Our injection moulding machines need a control box that reads the machine's switches and sensors and drives its valves and heater relays.
It sits in the machine's cabinet and is set from our existing operator panel.

1. Volume: 400 a year. Aim for 200 euros a box for everything except the electronics, and at most 10,000 euros of tooling.
2. Signals: at least 20 switch inputs, 20 switched outputs, three type J thermocouples and three 0 to 10 V sensors; two 0 to 10 V commands to our amplifiers; a nine-pin D-sub to the operator panel.
3. Outputs drive 24 V valves of up to 25 W, four on at once, and eight 25 mA relays. Their power comes separately, through the guard circuit.
4. The electronics get 24 V DC (20.4 to 28.8 V) and at most 100 W.
5. Mounting: from above, on a level plate with four M5 threads at 331 x 213 mm.
6. Space: 390 mm along the 331 mm pitch, 310 mm deep and 155 mm high, without field plugs and cables.
7. Mass: at most 6 kg, as one fitter holds and bolts it.
8. All wiring and service are on one long side, with 300 mm free behind it. A failed group of signals must be changed with hand tools while the others stay wired. A wrong or upside-down replacement must stop before its contacts touch.
9. A cable tugged straight back with 60 N must not load soldered joints.
10. Cabinet air is clean and reaches 40 °C. No fan; air in the box at most 65 °C. The pump shakes the cabinet at up to 50 Hz.
11. IP20. All touchable metal lies within 0.1 ohm of the earth lead, which ends in an M4 ring.

We have a general fabrication shop with machining, welding, sheet work and painting. Regular suppliers do castings, extrusions, plastics, plating, circuit boards and standard hardware.

## Design

## What pushes and pulls on the box

The box weighs little; hands and plugs load it most. Pluggable terminals take about 8 N a pole to push in and 6 N to pull out. A 16-pole plug therefore gives 16 x 8 = 128 N in and 96 N out. A 32-contact bus connector takes about 30 N. Added to these are the 60 N cable tug and the pump's 50 Hz.

## How many boards, and which way up

Service decides the layout: one group of signals must come out while the rest stay wired.

| Layout | Result at the brief's limits |
|---|---|
| One large board | One dead channel means unplugging everything |
| Cards lying in a stack | Seven at 30.48 mm pitch stand 213 mm high; 155 is allowed |
| Cards upright, side by side | Seven take 213 mm of width and 100 mm of height: chosen |

Twenty outputs on one card, with four supply poles, need a header of 23 x 3.81 + 14.2 = 101.8 mm on a 100 mm card. Twenty inputs with two commons need 87.7 mm, and the card's mounting blocks leave 82.9. So each kind is split over two cards of 12 channels. With analogue, processor and supply cards that makes seven.

The cards are standard 100 x 220 mm Eurocards. The next length, 280 mm, would make the box 336 mm deep. The pitch is 30.48 mm because each card passes a window 24.2 mm wide in the rear wall. At 25.4 mm only 1.2 mm of wall would stand between windows; now it is 6.3.

## A case between the bolts

The bolts stand 165.5 mm from the middle. A 310 mm body leaves 10.5 mm from bolt axis to cover for the head, and flanges bring the width to 346 mm. Depth adds up from front to rear: 1.5 wall, 12.8 free for leads, 1.6 backplane, 13.3 to the card, 220 card and 0.8 to the panel, which is 250 mm.

A die-cast case would break the tooling limit, and aluminium sheet costs more than steel. The case is therefore two steel foldings: a chassis with floor, front and rear walls and lips, and an inverted U as cover. Six M3 screws join them.

## A cage that sets its own height

Guides could snap straight into the case floor, but their legs reach 2.2 mm below the sheet and would hit the cabinet plate. A roof hung from the case would also carry the errors of several bends into the card's fit.

So the cards get their own cage: two identical carriers, one turned over, on four bought 105 mm posts. That length is 100 for the card, 2 x 2.2 for the guide floors and 0.6 of play.

The carriers are aluminium. Each weighs about 0.2 kg (74,700 mm³ x 2.68 g/cm³); in steel it would be 0.59. The pair would bring the box from 5.2 to 5.97 kg with bare boards, and leave nothing under 6 for their parts.

Six standoffs carry the cage floor. The roof is tied to the front wall by an angle, the cage rail, and both carriers are screwed to the rear wall.

## Stopping the wrong card

The rear windows are stepped: only a 3.6 mm slot is high enough for the card's edge, and there is room for parts on one side only. An upside-down card stops at the wall.

Each panel carries a 3 mm pin. The wall's 5.5 mm holes for different kinds of card are offset by 5 mm or more, so a wrong pin lands wholly on metal. It stops the panel 10.5 mm out, when the bus plug is still 4.9 mm short of its socket.

The two output and two input headers also carry a coding key, each at the pole of its slot's number, so that like plugs can't be swapped.

## Who takes the push of a plug

The panel meets the rear wall 0.8 mm before the bus plug bottoms. A field plug's 128 N thus goes from card to mounting blocks, panel and wall, and not into the bus contacts. Two screws pass through panel and wall into nuts in the carriers' tabs.

The panel's top is folded to a handle with 19 mm of finger room. Drawn with 30 N, 24 mm above the upper block screw, the panel sees 30 x 24 / 8.3 mm³ = 87 MPa at its holes. DC01 yields from 140.

The panel's foot is a shelf to which the cable is tied. A 60 N tug acts 10.3 mm from the lower screw: 60 x 10.3 / 8.3 = 74 MPa. The analogue panel is weaker, as its D-sub window leaves only 16 mm of width close to that screw: at most 60 x 10.3 / 6 = 103 MPa.

## Heat without a fan

I expect about 18 W of loss at full load. Top and sides measure 0.23 m², so a 25 K rise asks for 18 / (0.23 x 25) = 3.1 W/m²K. That is not generous: it must cover the air films on both faces, and bare zinc radiates little. Both films and each board's loss must be worked out before release. The cards stand upright and both carriers are slotted, so air circulates between them.

## Folding nearly everything

At 400 a year, laser and brake need no tooling of their own. Only the guides, 5,600 a year, earn a mould, and it has no slides.

| Piece | Material | Process and what it asks |
|---|---|---|
| Chassis | steel DC01, 1.5 mm | laser, bend, tap two holes, zinc; reliefs beside the walls |
| Cover | galvanised steel DX51D, 1.2 mm | laser, two bends; radius of one thickness |
| Cage rail, seven panels | steel DC01, 1.5 mm | laser, bend, zinc |
| Two guide carriers | aluminium 5052-H32, 1.5 mm | laser, bend; all guide holes in one blank |
| 14 card guides | PA6 V0 | injection moulding; draft, barbs clear of undercuts |
| Backplane, seven cards | FR4, 1.6 mm | etched, drilled, assembled; edges free for guides |
| Label | PET foil, 0.2 mm | printed, cut |

Zinc instead of paint keeps the screwed joints conducting. Bought parts are posts, mounting blocks, connectors, coding keys, nuts, studs, standoffs, washers and screws. Most screws have a locking patch; the two wall screws have spring washers.

## Order of assembly

1. Press nuts, standoffs and earth stud into the chassis.
2. Press nuts into the carriers, snap in the guides, and join carriers, posts and backplane.
3. Slide the cage in from one open end. Screw it to the rear wall and, through the roof's slots, to the floor.
4. Fit the cage rail to the front wall from inside, then to the roof.
5. Build each card with its panel, push it in and screw it down.
6. Fit cover, earth hardware and label.

## Against the brief

| Target | Verdict |
|---|---|
| Cost and tooling | Not costed; folded sheet, one carrier for two places and a single simple mould serve it, but quotes must show 200 euros a box and 10,000 of tooling before release |
| Signals | Room for 24 inputs, 24 outputs, four thermocouples, four sensors, two commands, D-sub; circuits to be tested |
| Output load | 4 x 25/24 + 8 x 0.025 = 4.4 A, or 5.2 A at 28.8 V, on 8 A poles: met, with a separate feed from the guard circuit; driver temperature to be tested |
| Electronics' supply | Not shown: the inlet is rated 3.15 A, which is 76 W at 24 V and 91 W at 28.8 V, but the draw of boards, sensors and operator panel is still to be summed; voltage range to be tested |
| Mounting | Met: 5.5 mm holes at 331 x 213 mm |
| Space | Met: 346 x 276.2 x 138.4 mm over shelves, screw tips and heads, in 390 x 310 x 155 |
| Mass | 5.2 kg with bare boards, which leaves 0.8 kg for their parts: to be weighed |
| Service room | Met: 252 of 300 mm to draw a card clear, after undoing its own cables and two screws |
| Wrong card | Met: stops 4.9 mm before the connectors meet |
| Cable tug | Met at 103 MPa or less against 140, if the cable is tied to its shelf |
| Air in the box | 65 °C not shown; to be tested once films and losses are worked out |
| Shaking | To be tested; I estimate the loaded cage floor's resonance near 130 Hz |
| IP20 | Met with all cards fitted, once D-subs, not in the model yet, fill their windows; remaining gaps are under 5 mm, and 12.5 is the limit |
| Earth path | To be tested |

These weak spots remain:
- The front wall holds only three threads for each wall screw, so those are tightened less, and their tips stand 2.2 mm out. Spring washers hardly lock such screws: they still need thread locker and a set torque.
- A spare input or output card needs its coding key set for the slot.
- The widest plug is stiff at 128 N.
- The output cards' fuses are reached only by drawing those cards.
- There is no gasket; the cabinet must keep out oil and dust.

design.py (build123d, millimetres) builds the pieces and their assembly, and ends with product, the parts list, where each made piece names the folder of its shop programs. Its other words: joins: how the copies of a body hold; order: each copy with the way it comes from, and how far; show: about six seconds of the product at work; stands: false if it is held, hung or bolted down; mounted: what a wall, door or bench holds; part_of: the larger machine; yearly: how many are made in a year; spec: the ratings, loads, sizes and flows of such a product.

FILE: design.py
"""Control box of an injection moulding machine: a folded steel case round a cage of seven Eurocards."""
from build123d import *


# Case. Every inside bend radius is one thickness.
LENGTH, DEPTH, HEIGHT = 310, 250, 136
T, COVER_T = 1.5, 1.2
FLANGE, COVER_GAP, FOOT_GAP = 18, 1, 0.6
WALL_L, WALL_H = LENGTH - 2 * (COVER_T + COVER_GAP), HEIGHT - COVER_T
LIP = 15
MOUNT_D, MOUNT_PITCH = 5.5, (331, 213)  # for M5 bolts
COVER_SCREW_PITCH = (135, 233)
WALL_SCREW_X, WALL_SCREW_PITCH, WALL_SCREW_Z = 39, 154, 122
LABEL_SIZE, LABEL_R, LABEL_T, LABEL_X, LABEL_Z = (55, 52), 3, 0.2, -118, 103
STUD_X, STUD_Z = -130, 30  # earth stud on the rear wall

# Fasteners: ISO 7045 screws; socket screws, clinch hardware and washers
M3, M3_HEAD, M3_CLEAR, M3_ROOMY = 3, (5.6, 2.4), 3.4, 4
M4, M4_HEAD, M4_CLEAR, M4_ROOMY = 4, (8, 3.1), 4.5, 5
SCREW_L, PANEL_SCREW_L, STUD_L = 6, 8, 12
CLINCH_HOLE, NUT_H, STANDOFF_D, STANDOFF_H = 4.2, 1.5, 7.1, 6
M4_WASHER = (4.3, 9, 0.8)  # ISO 7089: bore, outside, thickness
M3_LOCK, M4_LOCK = (3.1, 6.2, 0.8), (4.1, 7.6, 0.9)

# Cards: IEC 60297 Eurocards in slots of 6 HP. On a card, x runs to the field edge, y down and z to the side of the parts
CARD_L, CARD_W, PCB_T, CARD_CHAMFER = 220, 100, 1.6, 1.5
SLOT_PITCH, EDGE_GAP, CARD_PLAY = 30.48, 0.8, 0.6
SLOTS = ["Output", "Output", "Input", "Input", "Analogue", "Processor", "Supply"]
SLOT_X = [(i - len(SLOTS) // 2) * SLOT_PITCH for i in range(len(SLOTS))]
HOLDER_W, HOLDER_L, HOLDER_REACH, HOLDER_DEPTH, HOLDER_HOLE, HOLDER_PITCH = 6, 12, 9, 6, 3.2, 88.9  # blocks between card and panel
HOLDERS = [(CARD_L + EDGE_GAP - HOLDER_REACH, s * HOLDER_PITCH / 2) for s in (-1, 1)]
LAMP_Y, LAMP_H, LAMP_HOLE, LAMPS = -37.5, 2, 3.6, ("Output", "Input", "Processor", "Supply")

# Field connectors: terminal headers with screw flanges (poles, pitch, y) and IEC 60807 D-subs of shell size E (setback of the holes, y)
HEADERS = {"Output": (16, 3.81, 3), "Input": (14, 3.5, 3), "Analogue": (10, 3.5, -17.5), "Supply": (2, 5.08, 0)}
WIRED, CODED = [i for i, kind in enumerate(SLOTS) if kind in HEADERS], [i for i, kind in enumerate(SLOTS) if SLOTS.count(kind) > 1]
HEADER_X, HEADER_BACK, HEADER_MOUTH, HEADER_H, HEADER_ENDS, HEADER_WALL = CARD_L - 5.5, 1.2, 8, 7.25, 14.2, 1.1
POCKET_L, POLE_PIN, FLANGE_THREAD = 6.5, 0.8, 2.5
KEY_L, KEY_W, KEY_H, KEY_GRIP = 8, 1.2, 1.8, 0.04
POLE_PUSH, POLE_PULL = 8, 6  # newtons a pole, to plug and unplug
DSUBS = {"Processor": (7, 0), "Analogue": (8.8, 23.7)}
DSUB_SIZE, DSUB_PITCH, DSUB_HOLE, WINDOW_PLAY = (12.5, 31), 25, 3.2, 0.5

# Card panels, seen from the rear, from the middle of the card's solder side
PANEL_W, PANEL_X, PANEL_FOOT, PANEL_TOP, PANEL_SCREW_X = 29.5, 9, -56, 73, (PCB_T + SLOT_PITCH) / 2
HANDLE_L, HANDLE_LIP, SHELF_L, TIE_SLOT, TIE_PITCH = 22, 9, 24, (3, 8), 14
CODE_Y, CODE_HOLE, CODE_X = 58.5, 5.5, {"Output": -1, "Input": 4, "Analogue": 9, "Processor": 14, "Supply": 19}
SLOT_WINDOW = [(-3.2, 21, 80), (-3.2, 11.5, 97), (-1, 2.6, 102)]  # from x, to x, height: for tall parts, plug and holders, card

# Bus connectors: DIN 41612 (IEC 60603-2) type B, 32 contacts
DIN_GRID, DIN_PIN, DIN_PLAY, ROW_B = 2.54, 0.6, 0.3, 3.85  # row b lies so far above the card's top face
DIN_Z, BUS_PUSH = ROW_B - DIN_GRID / 2, 30
PLUG_L, PLUG_H, PLUG_BACK, PLUG_EAR, PLUG_FLOOR, SHROUD_L, PLUG_OVERHANG = 94, 8.5, 5.3, 6.7, 1, 87.5, 7.4
SOCKET_L, SOCKET_W, SOCKET_BASE, SOCKET_H, NOSE = 95, 8.1, 2.9, 11.5, (6, 85)
LOCK_D, PLUG_LOCK_X, PLUG_LOCK_PITCH, SOCKET_LOCK_X, SOCKET_LOCK_PITCH = 2.85, 2.76, 88.9, 0.97, 90  # holes for the board locks
END_PLAY = 0.8  # the panel stops the card so far before its plug bottoms; the contacts bear 1.7
CARD_GAP = SOCKET_H + PLUG_FLOOR + END_PLAY  # card's edge to backplane
SOCKET_X = [PCB_T / 2 + DIN_Z - x for x in SLOT_X]  # on the backplane, seen from the rear

# Card guide
GUIDE_L, GUIDE_W, GUIDE_H, GUIDE_FLOOR, GROOVE, MOUTH, MOUTH_L, RAMP = 200, 5.4, 4.7, 2.2, 1.9, 3.6, 8, 1.2
CLIP_PITCH, CLIP_W, CLIP_SPAN, CLIP_T, BARB, BARB_L, CLIP_PLAY = 150, 5, 10.4, 1, 0.5, 2, 0.2
CLIP_FLOAT = 1.6  # lengthwise, for the polyamide to swell
CATCH, DRAFT, SHUT_OFF = -T - CLIP_PLAY, 1, 3

# Cage, from the middle of its cards
POST_L, POST_AF, POST_DEPTH, POST_PITCH = CARD_W + CARD_PLAY + 2 * GUIDE_FLOOR, 7, 10, (222, 180)
CAGE_W, CAGE_H = 240, POST_L + 2 * T
CAGE_X, CAGE_Y, CAGE_Z = 10, DEPTH / 2 - EDGE_GAP - CARD_L / 2, STANDOFF_H + CAGE_H / 2
FRONT, REAR = -CARD_L / 2 - CARD_GAP, DEPTH / 2 - T - CAGE_Y
SIDE_H, TAB_W, TAB_H, TAB_HOLE_Z = 10, 10, 14, 9
TAB_X, TAB_HOLE_PITCH = [(i - len(SLOTS) / 2) * SLOT_PITCH for i in range(len(SLOTS) + 1)], CAGE_H - 2 * TAB_HOLE_Z
VENT_SIZE, VENT_PITCH = (56, 14), 64
FOOT_HOLES = [(s * x, s * VENT_PITCH) for s in (-1, 1) for x in TAB_X[1:-1:2]]  # each has a vent of the roof over it, for the driver
VENTS = [(x, y) for x in TAB_X[1:-1] for y in (-VENT_PITCH, 0, VENT_PITCH) if (x, y) not in FOOT_HOLES]
RAIL_L, RAIL_W, RAIL_H, RAIL_Y = 190, 38, 14, T - DEPTH / 2
RAIL_NUTS = [(x, FRONT + 14) for x in (TAB_X[2], TAB_X[-3])]
BACKPLANE_SIZE, BACKPLANE_HOLE_D = (226, 106), 3.5
TAB_HOLES = [(x, s * TAB_HOLE_PITCH / 2) for s in (-1, 1) for x in TAB_X]

# Places of the cover screws and wall screws
COVER_SCREWS = [tuple(p.position)[:2] for p in GridLocations(*COVER_SCREW_PITCH, 3, 2)]
WALL_SCREWS = [(WALL_SCREW_X + s * WALL_SCREW_PITCH / 2, WALL_SCREW_Z) for s in (-1, 1)]

# Places of the cards, and of the fasteners that hold the cage
PANELS = [(CAGE_X + x + PCB_T / 2, CAGE_Z) for x in SLOT_X]
CODE_PINS = [(x - CODE_X[kind], z + CODE_Y) for (x, z), kind in zip(PANELS, SLOTS)]
FEET = [(CAGE_X + x, CAGE_Y + y) for x, y in FOOT_HOLES]
POSTS = [(CAGE_X + p.position.X, CAGE_Y + p.position.Y) for p in GridLocations(*POST_PITCH, 2, 2)]
RAIL_SCREWS = [(CAGE_X + x, CAGE_Y + y) for x, y in RAIL_NUTS]
TAB_SCREWS = [(CAGE_X + x, CAGE_Z + z) for x, z in TAB_HOLES]
PANEL_SCREWS = [(x - PANEL_SCREW_X, z + s * TAB_HOLE_PITCH / 2) for x, z in PANELS for s in (-1, 1)]
REAR_SCREWS = sorted(TAB_SCREWS)[-2:]  # in the tabs that no panel covers
UP, BACK_UP = (Align.CENTER, Align.CENTER, Align.MIN), (Align.MAX, Align.CENTER, Align.MIN)


def level(points, z, way=1):
    """Places at a height, pointing up (1) or down (-1)."""
    return [Plane((x, y, z), z_dir=(0, 0, way)).location for x, y in points]


def upright(points, y, way=1):
    """Places on a wall, pointing to the rear (1) or the front (-1)."""
    return [Plane((x, y, z), x_dir=(-way, 0, 0), z_dir=(0, way, 0)).location for x, z in points]


def folded(t, *corners):
    """Section of bent sheet: its outside runs anticlockwise through the corners."""
    with BuildSketch(mode=Mode.PRIVATE) as section:
        with BuildLine():
            Polyline(*corners)
            offset(amount=t, side=Side.LEFT, kind=Kind.INTERSECTION)
        make_face()
        for corner in corners[1:-1]:
            fillet(section.vertices().sort_by_distance(corner)[1], t)
            fillet(section.vertices().sort_by_distance(corner)[0], 2 * t)
    return section.sketch


def make_chassis():
    y = DEPTH / 2
    with BuildPart() as chassis:
        with BuildSketch(Plane.YZ):  # floor, walls and lips
            add(folded(T, (LIP - y, WALL_H), (-y, WALL_H), (-y, 0), (y, 0), (y, WALL_H), (y - LIP, WALL_H)))
        extrude(amount=WALL_L / 2, both=True)
        with BuildSketch():  # mounting flanges
            Rectangle(LENGTH + 2 * FLANGE, DEPTH)
            Rectangle(WALL_L, DEPTH, mode=Mode.SUBTRACT)
        extrude(amount=T)
        with BuildSketch():
            with GridLocations(WALL_L + T, DEPTH, 2, 2):  # bend reliefs
                SlotOverall(6 * T, T, rotation=90)
            with GridLocations(*MOUNT_PITCH, 2, 2):
                Circle(MOUNT_D / 2)
            with Locations(FEET):  # for the standoffs
                Circle(STANDOFF_D / 2)
        extrude(amount=T, mode=Mode.SUBTRACT)
        with Locations(Plane.XY.offset(WALL_H)), Locations(COVER_SCREWS):
            Hole(CLINCH_HOLE / 2, T)
        with Locations(Plane.XZ.offset(y)), Locations(WALL_SCREWS):  # tapped M3
            Hole(M3 / 2, T)
        with BuildSketch(*upright(PANELS, y)):  # a window for each card, which it passes only the right way up
            for start, end, height in SLOT_WINDOW:
                with Locations(((start + end) / 2, 0)):
                    RectangleRounded(end - start, height, T / 2)
        extrude(amount=-T, mode=Mode.SUBTRACT)
        with BuildSketch(Plane.XZ.offset(-y)):  # rear wall
            with Locations(TAB_SCREWS):
                Circle(M3_ROOMY / 2)
            with Locations(CODE_PINS):
                Circle(CODE_HOLE / 2)
            with Locations((STUD_X, STUD_Z)):
                Circle(M4 / 2)
        extrude(amount=T, mode=Mode.SUBTRACT)
    return chassis.part


def make_cover():
    x, foot = LENGTH / 2, T + FOOT_GAP - HEIGHT
    with BuildPart() as cover:
        with BuildSketch(Plane.XZ):
            add(folded(COVER_T, (x, foot), (x, 0), (-x, 0), (-x, foot)))
        extrude(amount=DEPTH / 2, both=True)
        with Locations(COVER_SCREWS):
            Hole(M3_ROOMY / 2, COVER_T)
    return cover.part


def make_label():
    with BuildPart() as label:
        with BuildSketch():
            RectangleRounded(*LABEL_SIZE, LABEL_R)
        extrude(amount=LABEL_T)
    return label.part


def make_cage_rail():
    """Angle between the front wall and the upper carrier"""
    with BuildPart() as rail:
        with BuildSketch(Plane.YZ):
            add(folded(T, (0, RAIL_H), (0, 0), (RAIL_W, 0)))
        extrude(amount=RAIL_L / 2, both=True)
        with Locations(Plane.XZ), Locations([(x - WALL_SCREW_X, z - STANDOFF_H - CAGE_H) for x, z in WALL_SCREWS]):
            Hole(M3_ROOMY / 2, T)
        with Locations([(x - WALL_SCREW_X, y - RAIL_Y, T) for x, y in RAIL_SCREWS]):
            Hole(M3_ROOMY / 2, T)
    return rail.part


def make_guide_carrier():
    """Floor of the cage and, turned over, its roof"""
    x = CAGE_W / 2
    with BuildPart() as carrier:
        with BuildSketch(Plane.XZ.offset(2 * T - REAR)):
            add(folded(T, (-x, SIDE_H), (-x, 0), (x, 0), (x, SIDE_H)))
        extrude(amount=REAR - FRONT - 4 * T)
        for y, corners in ((FRONT, [(FRONT, TAB_H), (FRONT, 0), (0, 0)]), (REAR - T, [(0, 0), (REAR, 0), (REAR, TAB_H)])):
            with BuildSketch(*[Plane.YZ.offset(tab) for tab in TAB_X]):
                add(folded(T, *corners))
            extrude(amount=TAB_W / 2, both=True)
            with Locations(Plane.XZ.offset(-y)), Locations([(tab, TAB_HOLE_Z) for tab in TAB_X]):
                Hole(CLINCH_HOLE / 2, T)
        with BuildSketch():
            with GridLocations(SLOT_PITCH, CLIP_PITCH, len(SLOTS), 2):
                Rectangle(CLIP_SPAN + CLIP_PLAY / 2, CLIP_W + CLIP_FLOAT)
            with Locations(VENTS):
                SlotOverall(*VENT_SIZE, rotation=90)
            with Locations(FOOT_HOLES):
                Circle(M4_ROOMY / 2)
            with GridLocations(*POST_PITCH, 2, 2):
                Circle(M4_CLEAR / 2)
            with Locations(RAIL_NUTS):
                Circle(CLINCH_HOLE / 2)
        extrude(amount=T, mode=Mode.SUBTRACT)
    return carrier.part


def make_card_guide():
    """Grooved rail with a flared, ramped mouth at each end and two pairs of snap legs"""
    x, y = CLIP_SPAN / 2, GUIDE_L / 2
    with BuildPart() as guide:
        with BuildSketch(Plane.XY.offset(CATCH)):  # legs and bridges
            with GridLocations(0, CLIP_PITCH, 1, 2):
                Rectangle(CLIP_SPAN, CLIP_W)
        extrude(amount=GUIDE_H - CATCH, taper=SHUT_OFF)
        with BuildSketch(Plane.XZ) as gap:
            with Locations((0, CATCH)):
                Trapezoid(CLIP_SPAN - 2 * CLIP_T, GUIDE_H - CLIP_T - CATCH, 90 - SHUT_OFF, align=(Align.CENTER, Align.MIN))
            fillet(gap.vertices().group_by(Axis.Y)[-1], CLIP_T / 2)
        extrude(amount=y, both=True, mode=Mode.SUBTRACT)
        with BuildSketch(*[Plane.XZ.offset(s * CLIP_PITCH / 2) for s in (-1, 1)]):  # barbs
            Polygon((x - CLIP_T, CATCH), (x - CLIP_T, CATCH - BARB_L), (x - BARB, CATCH - BARB_L), (x + BARB, CATCH - BARB), (x + BARB, CATCH), align=None)
            mirror(about=Plane.YZ)
        extrude(amount=CLIP_W / 2, both=True)
        with BuildSketch():
            Rectangle(GUIDE_W, GUIDE_L)
        extrude(amount=GUIDE_H, taper=DRAFT)
        with BuildSketch(Plane.XZ):  # groove
            with Locations((0, GUIDE_FLOOR)):
                Trapezoid(GROOVE, GUIDE_H, 90 + DRAFT, align=(Align.CENTER, Align.MIN))
        extrude(amount=y, both=True, mode=Mode.SUBTRACT)
        for s in (-1, 1):  # mouths
            for at, width, drop in ((y - MOUTH_L, GROOVE, 0), (y, MOUTH, RAMP)):
                with BuildSketch(Plane.XZ.offset(s * at)), Locations((0, GUIDE_FLOOR - drop)):
                    Trapezoid(width, GUIDE_H, 90 + DRAFT, align=(Align.CENTER, Align.MIN))
            loft(mode=Mode.SUBTRACT)
        with BuildSketch(Plane.YZ):  # the walls fall with the floor
            Polygon((y - MOUTH_L, GUIDE_H), (y, GUIDE_H - RAMP), (y, GUIDE_H), align=None)
            mirror(about=Plane.YZ)
        extrude(amount=GUIDE_W, both=True, mode=Mode.SUBTRACT)
    return guide.part


def header_length(kind):
    poles, pitch, _ = HEADERS[kind]
    return (poles - 1) * pitch + HEADER_ENDS


def make_panel(kind):
    """A card's panel, folded to a handle above and to a shelf for the cable's tie and screen below"""
    windows = [(HEADER_H, header_length(kind), HEADERS[kind][2])] if kind in HEADERS else []
    windows += [(*DSUB_SIZE, DSUBS[kind][1])] if kind in DSUBS else []
    with BuildPart() as panel:
        with BuildSketch(Plane.YZ.offset(PANEL_X)):
            add(folded(T, (PANEL_FOOT, SHELF_L), (PANEL_FOOT, 0), (PANEL_TOP, 0), (PANEL_TOP, HANDLE_L), (PANEL_TOP - HANDLE_LIP, HANDLE_L)))
        extrude(amount=PANEL_W / 2, both=True)
        fillet(panel.edges().filter_by(lambda e: abs(e.length - T) < 1e-6 and e.center().Z > HANDLE_L - T and e.center().Y < PANEL_TOP - 3 * T), 2 * T)
        with BuildSketch():
            for w, h, y in windows:
                with Locations((PCB_T + w / 2, -y)):
                    RectangleRounded(w + 2 * WINDOW_PLAY, h + 2 * WINDOW_PLAY, WINDOW_PLAY)
            if kind in LAMPS:
                with Locations((PCB_T + LAMP_H, -LAMP_Y)):
                    Circle(LAMP_HOLE / 2)
            with Locations((PCB_T + HOLDER_W / 2, 0)), GridLocations(0, HOLDER_PITCH, 1, 2):
                Circle(M3_CLEAR / 2)
            with Locations((PANEL_SCREW_X, 0)), GridLocations(0, TAB_HOLE_PITCH, 1, 2):
                Circle(M3_ROOMY / 2)
            with Locations((CODE_X[kind], CODE_Y)):  # the pin finds a hole in the rear wall only at a slot for this kind of card
                Circle(M3 / 2)
        extrude(amount=T, mode=Mode.SUBTRACT)
        with BuildSketch(Plane.XZ.offset(-PANEL_FOOT)), Locations((PANEL_X, SHELF_L - TIE_SLOT[1])), GridLocations(TIE_PITCH, 0, 2, 1):
            SlotOverall(*TIE_SLOT[::-1], rotation=90)
        extrude(amount=-T, mode=Mode.SUBTRACT)
    return panel.part


def make_output_panel():
    return make_panel("Output")


def make_input_panel():
    return make_panel("Input")


def make_analogue_panel():
    return make_panel("Analogue")


def make_processor_panel():
    return make_panel("Processor")


def make_supply_panel():
    return make_panel("Supply")


def make_backplane():
    """Bare bus board behind the front wall"""
    with BuildPart() as board:
        Box(*BACKPLANE_SIZE, PCB_T, align=UP)
        with Locations(TAB_HOLES):
            Hole(BACKPLANE_HOLE_D / 2)
        with Locations([(x + SOCKET_LOCK_X, 0) for x in SOCKET_X]), GridLocations(0, SOCKET_LOCK_PITCH, 1, 2):
            Hole(LOCK_D / 2)
    return board.part


def make_card(kind=None):
    """Bare Eurocard, from its bus edge at x = 0 to its field edge"""
    with BuildPart() as card:
        Box(CARD_L, CARD_W, PCB_T, align=(Align.MIN, Align.CENTER, Align.MIN))
        chamfer(card.edges().filter_by(Axis.Z).group_by(Axis.X)[0], CARD_CHAMFER)
        with Locations((PLUG_LOCK_X, 0)), GridLocations(0, PLUG_LOCK_PITCH, 1, 2):
            Hole(LOCK_D / 2)
        with Locations(HOLDERS):
            Hole(HOLDER_HOLE / 2)
        if kind in DSUBS:
            with Locations((CARD_L - DSUBS[kind][0], DSUBS[kind][1])), GridLocations(0, DSUB_PITCH, 1, 2):
                Hole(DSUB_HOLE / 2)
    return card.part


make_supply_card = make_input_card = make_output_card = make_card


def make_analogue_card():
    return make_card("Analogue")


def make_processor_card():
    return make_card("Processor")


def make_card_holder():
    """Block with one thread for the card and one for the panel"""
    with BuildPart() as holder:
        with Locations((HOLDER_REACH, 0)):
            Box(HOLDER_L, HOLDER_W, HOLDER_W, align=BACK_UP)
        Hole(M3 / 2)
        with Locations(Plane.YZ.offset(HOLDER_REACH)), Locations((0, HOLDER_W / 2)):
            Hole(M3 / 2, HOLDER_DEPTH)
    return holder.part


def make_header(kind):
    """Terminal header about its row of pins, with threaded flanges and a groove for a coding key under each pole"""
    poles, pitch, _ = HEADERS[kind]
    mouth, length = Plane.YZ.offset(HEADER_MOUTH), header_length(kind)
    with BuildPart() as header:
        with BuildSketch(mouth), Locations((0, HEADER_H / 2)):
            Rectangle(length, HEADER_H)
        extrude(amount=-HEADER_MOUTH - HEADER_BACK)
        with BuildSketch(mouth), Locations((0, HEADER_H / 2)):
            Rectangle(poles * pitch, HEADER_H - 2 * HEADER_WALL)
            with GridLocations(pitch, 0, poles, 1):
                Rectangle(POLE_PIN, POLE_PIN, mode=Mode.SUBTRACT)
            with GridLocations(length - 2 * FLANGE_THREAD, 0, 2, 1):
                Circle(FLANGE_THREAD / 2)
        extrude(amount=-POCKET_L, mode=Mode.SUBTRACT)
        with Locations((HEADER_MOUTH, 0, HEADER_WALL / 2)), GridLocations(0, pitch, 1, poles):
            Box(KEY_L, KEY_W - KEY_GRIP, KEY_H, align=BACK_UP, mode=Mode.SUBTRACT)
    return header.part


def make_coding_key():
    """It bars one pole to every plug but the one whose rib is left off there"""
    with BuildPart() as key:
        Box(KEY_L, KEY_W, KEY_H, align=BACK_UP)
    return key.part


def make_bus_plug():
    """DIN 41612 male connector on its card's top face. Its shroud hangs over the bus edge"""
    floor = Plane.YZ.offset(-PLUG_FLOOR)
    with BuildPart() as plug:
        with BuildSketch(Plane.YZ.offset(PLUG_BACK)):
            Rectangle(PLUG_L, DIN_Z + PLUG_H / 2, align=(Align.CENTER, Align.MIN))
        extrude(amount=-PLUG_EAR)
        with BuildSketch(Plane.YZ), Locations((0, DIN_Z)):
            Rectangle(SHROUD_L, PLUG_H)
        extrude(amount=-PLUG_OVERHANG)
        with BuildSketch(floor), Locations((0, DIN_Z)):
            Rectangle(NOSE[1] + DIN_PLAY, NOSE[0] + DIN_PLAY)
            with Locations((DIN_GRID / 2, 0)), GridLocations(2 * DIN_GRID, DIN_GRID, 16, 2):
                Rectangle(DIN_PIN, DIN_PIN, mode=Mode.SUBTRACT)
        extrude(amount=-PLUG_OVERHANG, mode=Mode.SUBTRACT)
    return plug.part


def make_bus_socket():
    """DIN 41612 female connector"""
    with BuildPart() as socket:
        Box(SOCKET_W, SOCKET_L, SOCKET_BASE, align=UP)
        Box(*NOSE, SOCKET_H, align=UP)
        with Locations((0, -DIN_GRID / 2, SOCKET_BASE)), GridLocations(DIN_GRID, 2 * DIN_GRID, 2, 16):
            Box(DIN_PIN, DIN_PIN + DIN_PLAY, SOCKET_H, align=UP, mode=Mode.SUBTRACT)
    return socket.part


def make_screw(d, head, length):
    r, h, tip = head[0] / 2, head[1], 0.12 * d
    with BuildPart() as screw:
        with BuildSketch(Plane.XZ):
            with BuildLine():
                side = Polyline((0.6 * r, h), (0, h), (0, -length), (d / 2 - tip, -length), (d / 2, tip - length), (d / 2, 0), (r, 0), (r, 0.45 * h))
                RadiusArc(side @ 0, side @ 1, 0.7 * r)
            make_face()
        revolve()
        with BuildSketch(Plane.XZ, Plane.YZ):  # cross recess
            Polygon((-d / 2, h), (-d / 8, 0.3 * h), (d / 8, 0.3 * h), (d / 2, h), align=None)
        extrude(amount=tip, both=True, mode=Mode.SUBTRACT)
    return screw.part


def make_wall_screw():
    """ISO 4762 M3"""
    with BuildPart() as screw:
        Cylinder(M3 / 2, SCREW_L, align=(Align.CENTER, Align.CENTER, Align.MAX))
        chamfer(screw.edges().sort_by(Axis.Z)[0], 0.36)
        Cylinder(5.5 / 2, M3, align=UP)
        with BuildSketch(Plane.XY.offset(M3)):
            RegularPolygon(2.5 / 2, 6, major_radius=False)
        extrude(amount=-1.65, mode=Mode.SUBTRACT)
    return screw.part


def make_cage_post():
    """Hexagon spacer that sets the cage's roof over its floor"""
    with BuildPart() as post:
        with BuildSketch():
            RegularPolygon(POST_AF / 2, 6, major_radius=False, rotation=30)
        extrude(amount=POST_L)
        with Locations((0, 0, 0), (0, 0, POST_L - POST_DEPTH)):
            Cylinder(M4 / 2, POST_DEPTH, align=UP, mode=Mode.SUBTRACT)
    return post.part


def make_ring(bore, outside, height):
    with BuildPart() as ring:
        Cylinder(outside / 2, height, align=UP)
        Hole(bore / 2)
    return ring.part


def make_clinch_nut():
    with BuildPart() as nut:
        Cylinder(6.3 / 2, NUT_H, align=UP)
        Cylinder(CLINCH_HOLE / 2, 0.9, align=(Align.CENTER, Align.CENTER, Align.MAX))
        Hole(M3 / 2)
    return nut.part


def make_stud(d):
    with BuildPart() as stud:
        Cylinder(d / 2, STUD_L, align=UP)
        chamfer(stud.edges().sort_by(Axis.Z)[-1], 0.12 * d)
    return stud.part


def make_earth_nut():
    with BuildPart() as nut:
        with BuildSketch():
            RegularPolygon(7 / 2, 6, major_radius=False)
            Circle(M4 / 2, mode=Mode.SUBTRACT)
        extrude(amount=3.2)
    return nut.part


if __name__ == "__main__":
    screw, m4_screw, nut = make_screw(M3, M3_HEAD, SCREW_L), make_screw(M4, M4_HEAD, SCREW_L), make_clinch_nut()
    carrier, guide, card, plug, socket = make_guide_carrier(), make_card_guide(), make_card(), make_bus_plug(), make_bus_socket()
    inside, roof, stud = DEPTH / 2 - T, STANDOFF_H + CAGE_H, upright([(STUD_X, STUD_Z)], DEPTH / 2)[0]
    carriers = [Location((CAGE_X, CAGE_Y, STANDOFF_H)), Location((CAGE_X, CAGE_Y, roof), (0, 180, 0))]
    backplane, panels = upright([(CAGE_X, CAGE_Z)], CAGE_Y + FRONT - PCB_T)[0], upright(PANELS, DEPTH / 2)
    slots = [Plane((x, CAGE_Y - CARD_L / 2, z), x_dir=(0, 1, 0), z_dir=(-1, 0, 0)).location for x, z in PANELS]
    holders = [place * Pos(x, y, PCB_T) for place in slots for x, y in HOLDERS]
    headers = {i: slots[i] * Pos(HEADER_X, HEADERS[kind][2], PCB_T) for i, kind in enumerate(SLOTS) if kind in HEADERS}
    keys = [headers[i] * Pos(HEADER_MOUTH, (i - (HEADERS[kind][0] - 1) / 2) * HEADERS[kind][1], HEADER_WALL / 2) for i, kind in enumerate(SLOTS) if i in CODED]  # slot n: pole n
    assembly = Compound(children=[
        Location((0, 0, 0)) * make_chassis(),  # Chassis-1
        Location((0, 0, HEIGHT)) * make_cover(),  # Cover-1
        Location((LABEL_X, -DEPTH / 2, LABEL_Z), (90, 0, 0)) * make_label(),  # Label-1
        Location((WALL_SCREW_X, RAIL_Y, roof)) * make_cage_rail(),  # Cage rail-1
        *[place * carrier for place in carriers],  # Guide carrier
        *[place * make_cage_post() for place in level(POSTS, STANDOFF_H + T)],  # Cage post
        *[place * Pos(x, 0, T) * guide for place in carriers for x in SLOT_X],  # Card guide
        backplane * make_backplane(),  # Backplane-1
        *[backplane * Pos(x, 0, PCB_T) * socket for x in SOCKET_X],  # Bus socket
        *[place * Pos(Z=PCB_T) * plug for place in slots],  # Bus plug
        *[place * card for place in slots[0:2]],  # Output card
        *[place * card for place in slots[2:4]],  # Input card
        slots[4] * make_analogue_card(),  # Analogue card-1
        slots[5] * make_processor_card(),  # Processor card-1
        slots[6] * card,  # Supply card-1
        *[place * make_output_panel() for place in panels[0:2]],  # Output panel
        *[place * make_input_panel() for place in panels[2:4]],  # Input panel
        panels[4] * make_analogue_panel(),  # Analogue panel-1
        panels[5] * make_processor_panel(),  # Processor panel-1
        panels[6] * make_supply_panel(),  # Supply panel-1
        *[headers[i] * make_header("Output") for i in (0, 1)],  # Output header
        *[headers[i] * make_header("Input") for i in (2, 3)],  # Input header
        headers[4] * make_header("Analogue"),  # Analogue header-1
        headers[6] * make_header("Supply"),  # Supply header-1
        *[place * make_coding_key() for place in keys],  # Coding key
        *[place * make_stud(M3) for place in upright(CODE_PINS, DEPTH / 2 + T, -1)],  # Coding pin
        *[place * make_card_holder() for place in holders],  # Card holder
        *[place * make_ring(M4, STANDOFF_D, STANDOFF_H) for place in level(FEET, 0)],  # Standoff
        *[place * nut for place in level(COVER_SCREWS, WALL_H - T, -1)],  # Cover nut
        *[place * nut for place in upright(TAB_SCREWS, CAGE_Y + FRONT + T)],  # Backplane nut
        *[place * nut for place in level(RAIL_SCREWS, roof - T, -1)],  # Rail nut
        *[place * nut for place in upright(TAB_SCREWS, inside - T, -1)],  # Rear nut
        *[place * screw for place in level(COVER_SCREWS, HEIGHT)],  # Cover screw, thread lock
        *[place * screw for place in upright(TAB_SCREWS, CAGE_Y + FRONT - PCB_T, -1)],  # Backplane screw, thread lock
        *[place * screw for place in level(RAIL_SCREWS, roof + T)],  # Rail screw, thread lock
        *[place * screw for place in upright(REAR_SCREWS, DEPTH / 2)],  # Rear screw, thread lock
        *[place * Location((0, 0, -PCB_T), (180, 0, 0)) * screw for place in holders],  # Card screw, thread lock
        *[place * Location((HOLDER_REACH + T, 0, HOLDER_W / 2), (0, 90, 0)) * screw for place in holders],  # Holder screw, thread lock
        *[place * make_screw(M3, M3_HEAD, PANEL_SCREW_L) for place in upright(PANEL_SCREWS, DEPTH / 2 + T)],  # Panel screw, thread lock
        *[place * m4_screw for place in level(FEET, STANDOFF_H + T)],  # Floor screw, thread lock
        *[place * m4_screw for place in level(POSTS, STANDOFF_H, -1) + level(POSTS, roof)],  # Post screw, thread lock
        *[place * make_ring(*M3_LOCK) for place in upright(WALL_SCREWS, RAIL_Y + T)],  # Lock washer
        *[place * make_wall_screw() for place in upright(WALL_SCREWS, RAIL_Y + T + M3_LOCK[2])],  # Wall screw
        stud * Pos(Z=-T) * make_stud(M4),  # Earth stud-1
        stud * make_ring(*M4_WASHER),  # Earth washer-1
        stud * Pos(Z=M4_WASHER[2]) * make_ring(*M4_LOCK),  # Earth lock washer-1
        stud * Pos(Z=M4_WASHER[2] + M4_LOCK[2]) * make_earth_nut(),  # Earth nut-1
    ])


def copies(name, last, first=1):
    return [f"{name}-{n}" for n in range(first, last + 1)]


def screws(use, last, first=1):
    """These come with a locking patch on the thread, against the machine's shaking."""
    return copies(f"{use} screw, thread lock", last, first)


def own(i, piece):
    """The card, panel or header of a slot."""
    return f"{SLOTS[i]} {piece}-{SLOTS[:i + 1].count(SLOTS[i])}"


def put(names, way, travel=12):
    return {"put": names, "from": way, "travel": travel}


def plug_in(i):
    """A card is built up with its connectors and panel, pushed home and screwed to the rear."""
    n, pair = i + 1, (2 * i + 2, 2 * i + 1)
    return [{"group": own(i, "panel"), "steps": [{"put": [own(i, "panel")]}, put([f"Coding pin-{n}"], BEHIND, 30)]},
            {"group": own(i, "card"), "steps": [
                {"put": [own(i, "card")]}, put([f"Bus plug-{n}"] + [own(i, "header")] * (i in WIRED) + copies("Card holder", *pair), LEFT),
                *[put([f"Coding key-{n}"], BEHIND)] * (i in CODED), put(screws("Card", *pair), RIGHT),
                put(["@" + own(i, "panel")], BEHIND, 30), put(screws("Holder", *pair), BEHIND)]},
            put(["@" + own(i, "card")], BEHIND, 240), put(screws("Panel", *pair), BEHIND, 30)]


def thread(d, start, end):
    return {"male": False, "d": d, "pitch": {M3: 0.5, M4: 0.7}[d], "from": start, "to": end}


ABOVE, BELOW, AHEAD, BEHIND, LEFT, RIGHT = (0, 0, 1), (0, 0, -1), (0, -1, 0), (0, 1, 0), (-1, 0, 0), (1, 0, 0)
SOCKETS, GUIDES = copies("Bus socket", 7), copies("Card guide", 14)
MADE = {"Cover": ("galvanised steel DX51D", "galvanised steel"), "Label": ("PET", "#0a52b0 plastic"),
        "Cage rail": ("steel DC01", "zinc steel"), "Guide carrier": ("aluminium 5052-H32", "aluminium"), "Card guide": ("PA6 V0", "black plastic"),
        "Backplane": ("FR4", "green"), **{f"{kind} card": ("FR4", "green") for kind in SLOTS}, **{f"{kind} panel": ("steel DC01", "zinc steel") for kind in SLOTS}}

product = {
    "name": "Injection moulding machine control box",
    "yearly": 400,
    "pieces": {
        **{name: {"folder": name.lower().replace(" ", "_"), "material": material, "finish": finish} for name, (material, finish) in MADE.items()},
        "Chassis": {"folder": "chassis", "material": "steel DC01", "finish": "zinc steel", "threads": [thread(M3, [x, RAIL_Y, z], [x, RAIL_Y - T, z]) for x, z in WALL_SCREWS]},
        **{f"{use} screw, thread lock": {"bought": "ISO7045 M3x6"} for use in ("Cover", "Backplane", "Rail", "Rear", "Card", "Holder")},
        **{f"{use} screw, thread lock": {"bought": "ISO7045 M4x6"} for use in ("Floor", "Post")},
        **{f"{use} nut": {"bought": "CLINCH M3"} for use in ("Cover", "Backplane", "Rail", "Rear")},
        "Panel screw, thread lock": {"bought": "ISO7045 M3x8"},
        "Standoff": {"bought": "STANDOFF M4x6"},
        "Cage post": {"bought": "hexagon standoff M4 x 105, female-female, 7 across flats, brass", "material": "brass", "finish": "brass", "grams": 36,
                      "threads": [thread(M4, [0, 0, 0], [0, 0, POST_DEPTH]), thread(M4, [0, 0, POST_L], [0, 0, POST_L - POST_DEPTH])]},
        "Card holder": {"bought": "mounting block 6 x 6 x 12, two M3 threads at right angles, zinc-plated steel", "material": "zinc steel", "finish": "zinc steel", "grams": 3,
                        "threads": [thread(M3, [0, 0, 0], [0, 0, HOLDER_W]), thread(M3, [HOLDER_REACH, 0, HOLDER_W / 2], [HOLDER_REACH - HOLDER_DEPTH, 0, HOLDER_W / 2])]},
        "Coding pin": {"bought": "STUD M3x12"},
        "Wall screw": {"bought": "ISO4762 M3x6", "finish": "zinc steel"},
        "Lock washer": {"bought": "spring lock washer M3, DIN 127 B, 3.1 x 6.2 x 0.8", "material": "zinc steel", "finish": "zinc steel"},
        "Earth stud": {"bought": "STUD M4x12"},
        "Earth washer": {"bought": "ISO7089 M4"},
        "Earth lock washer": {"bought": "spring lock washer M4, DIN 127 B, 4.1 x 7.6 x 0.9", "material": "zinc steel", "finish": "zinc steel"},
        "Earth nut": {"bought": "ISO4032 M4"},
        "Bus plug": {"bought": "DIN 41612 B 32 male connector, angled, board locks, 2 A", "material": "PBT-GF30", "finish": "light grey plastic", "grams": 9},
        "Bus socket": {"bought": "DIN 41612 B 32 female connector, straight, board locks, 2 A", "material": "PBT-GF30", "finish": "light grey plastic", "grams": 9},
        **{f"{kind} header": {"bought": f"board header MC 1,5/{poles}-GF-{pitch}, angled, threaded flanges, 8 A", "material": "PBT-GF30", "finish": "green plastic",
                              "grams": 1 + poles / 4} for kind, (poles, pitch, _) in HEADERS.items()},
        "Coding key": {"bought": "coding key for board headers", "material": "PA6", "finish": "red plastic", "grams": 0.02},
    },
    "joins": [
        *[[part, "Chassis-1", "press"] for part in copies("Cover nut", 6) + copies("Standoff", 6) + ["Earth stud-1"]],
        *[[part, "Guide carrier-1", "press"] for part in copies("Backplane nut", 8) + copies("Rear nut", 8)],
        *[[part, "Guide carrier-2", "press"] for part in copies("Backplane nut", 16, 9) + copies("Rail nut", 2) + copies("Rear nut", 16, 9)],
        *[[f"Coding pin-{i + 1}", own(i, "panel"), "press"] for i in range(len(SLOTS))],
        *[[f"Coding key-{i + 1}", own(i, "header"), "press"] for i in CODED],
        *[[guide, f"Guide carrier-{1 + i // len(SLOTS)}", "snap"] for i, guide in enumerate(GUIDES)],
        *[[socket, "Backplane-1", "solder"] for socket in SOCKETS],
        *[[f"Bus plug-{i + 1}", own(i, "card"), "solder"] for i in range(len(SLOTS))],
        *[[own(i, "header"), own(i, "card"), "solder"] for i in WIRED],
        ["Label-1", "Chassis-1", "glue"],
    ],
    "order": [
        {"put": ["Chassis-1"]},
        put(copies("Cover nut", 6) + copies("Standoff", 6), BELOW), put(["Earth stud-1"], AHEAD, 20),
        {"group": "roof", "steps": [
            {"put": ["Guide carrier-2"]}, put(copies("Backplane nut", 16, 9), BEHIND), put(copies("Rear nut", 16, 9), AHEAD),
            put(copies("Rail nut", 2) + GUIDES[7:], BELOW, 20)]},
        {"group": "backplane", "steps": [{"put": ["Backplane-1"]}, put(SOCKETS, BEHIND)]},
        {"group": "cage", "steps": [
            {"put": ["Guide carrier-1"]}, put(copies("Backplane nut", 8), BEHIND), put(copies("Rear nut", 8), AHEAD), put(GUIDES[:7], ABOVE, 20),
            put(copies("Cage post", 4), ABOVE), put(screws("Post", 4), BELOW), put(["@roof"], ABOVE, 30), put(screws("Post", 8, 5), ABOVE),
            put(["@backplane"], AHEAD, 20), put(screws("Backplane", 16), AHEAD)]},
        put(["@cage"], RIGHT, 280), put(screws("Rear", 2), BEHIND),
        put(screws("Floor", 6), ABOVE, 130),  # through the roof's vents
        put(["Cage rail-1"], RIGHT, 220), put(copies("Lock washer", 2), BEHIND), put(copies("Wall screw", 2), BEHIND),  # with a hexagon key, over the roof
        put(screws("Rail", 2), ABOVE),
        *[step for i in range(len(SLOTS)) for step in plug_in(i)],
        put(["Cover-1"], ABOVE, 140), put(screws("Cover", 6), ABOVE),
        put(["Earth washer-1"], BEHIND), put(["Earth lock washer-1"], BEHIND), put(["Earth nut-1"], BEHIND), put(["Label-1"], AHEAD),
    ],
    "show": [{"light": False, "seconds": 1}, {"light": True, "seconds": 5}],
    "stands": False,
    "mounted": ["Chassis-1"],
    "part_of": "injection moulding machine",
    # The watts are the rated 24 V x 3.15 A of the supply card's inlet, which feeds logic, analogue sensors and operator panel.
    # The valves have their own feed from the machine's guard circuit, fused at 8 A on each output card.
    "spec": {"volts": 24, "watts": 76, "ip": 20, "grams": 5200, "size": [LENGTH + 2 * FLANGE, None, HEIGHT + M3_HEAD[1]],
             "mates": [["Chassis-1", "holes {}x{}".format(*MOUNT_PITCH)], ["Earth stud-1", "M4"]],
             # The widest field plug, pulled and pushed; a card pushed into its socket, and drawn by its handle
             "loads": [{"on": "Output header-1", "newtons": POLE_PULL * HEADERS["Output"][0], "way": BEHIND},
                       {"on": "Output header-2", "newtons": POLE_PUSH * HEADERS["Output"][0], "way": AHEAD},
                       {"on": "Backplane-1", "newtons": BUS_PUSH, "way": AHEAD, "at": [CAGE_X - SOCKET_X[3], CAGE_Y + FRONT, CAGE_Z]},
                       {"on": "Output panel-1", "newtons": BUS_PUSH, "way": BEHIND,
                        "at": [PANELS[0][0] - PANEL_X, DEPTH / 2 + HANDLE_L - T, CAGE_Z + PANEL_TOP - HANDLE_LIP / 2]}]},
}
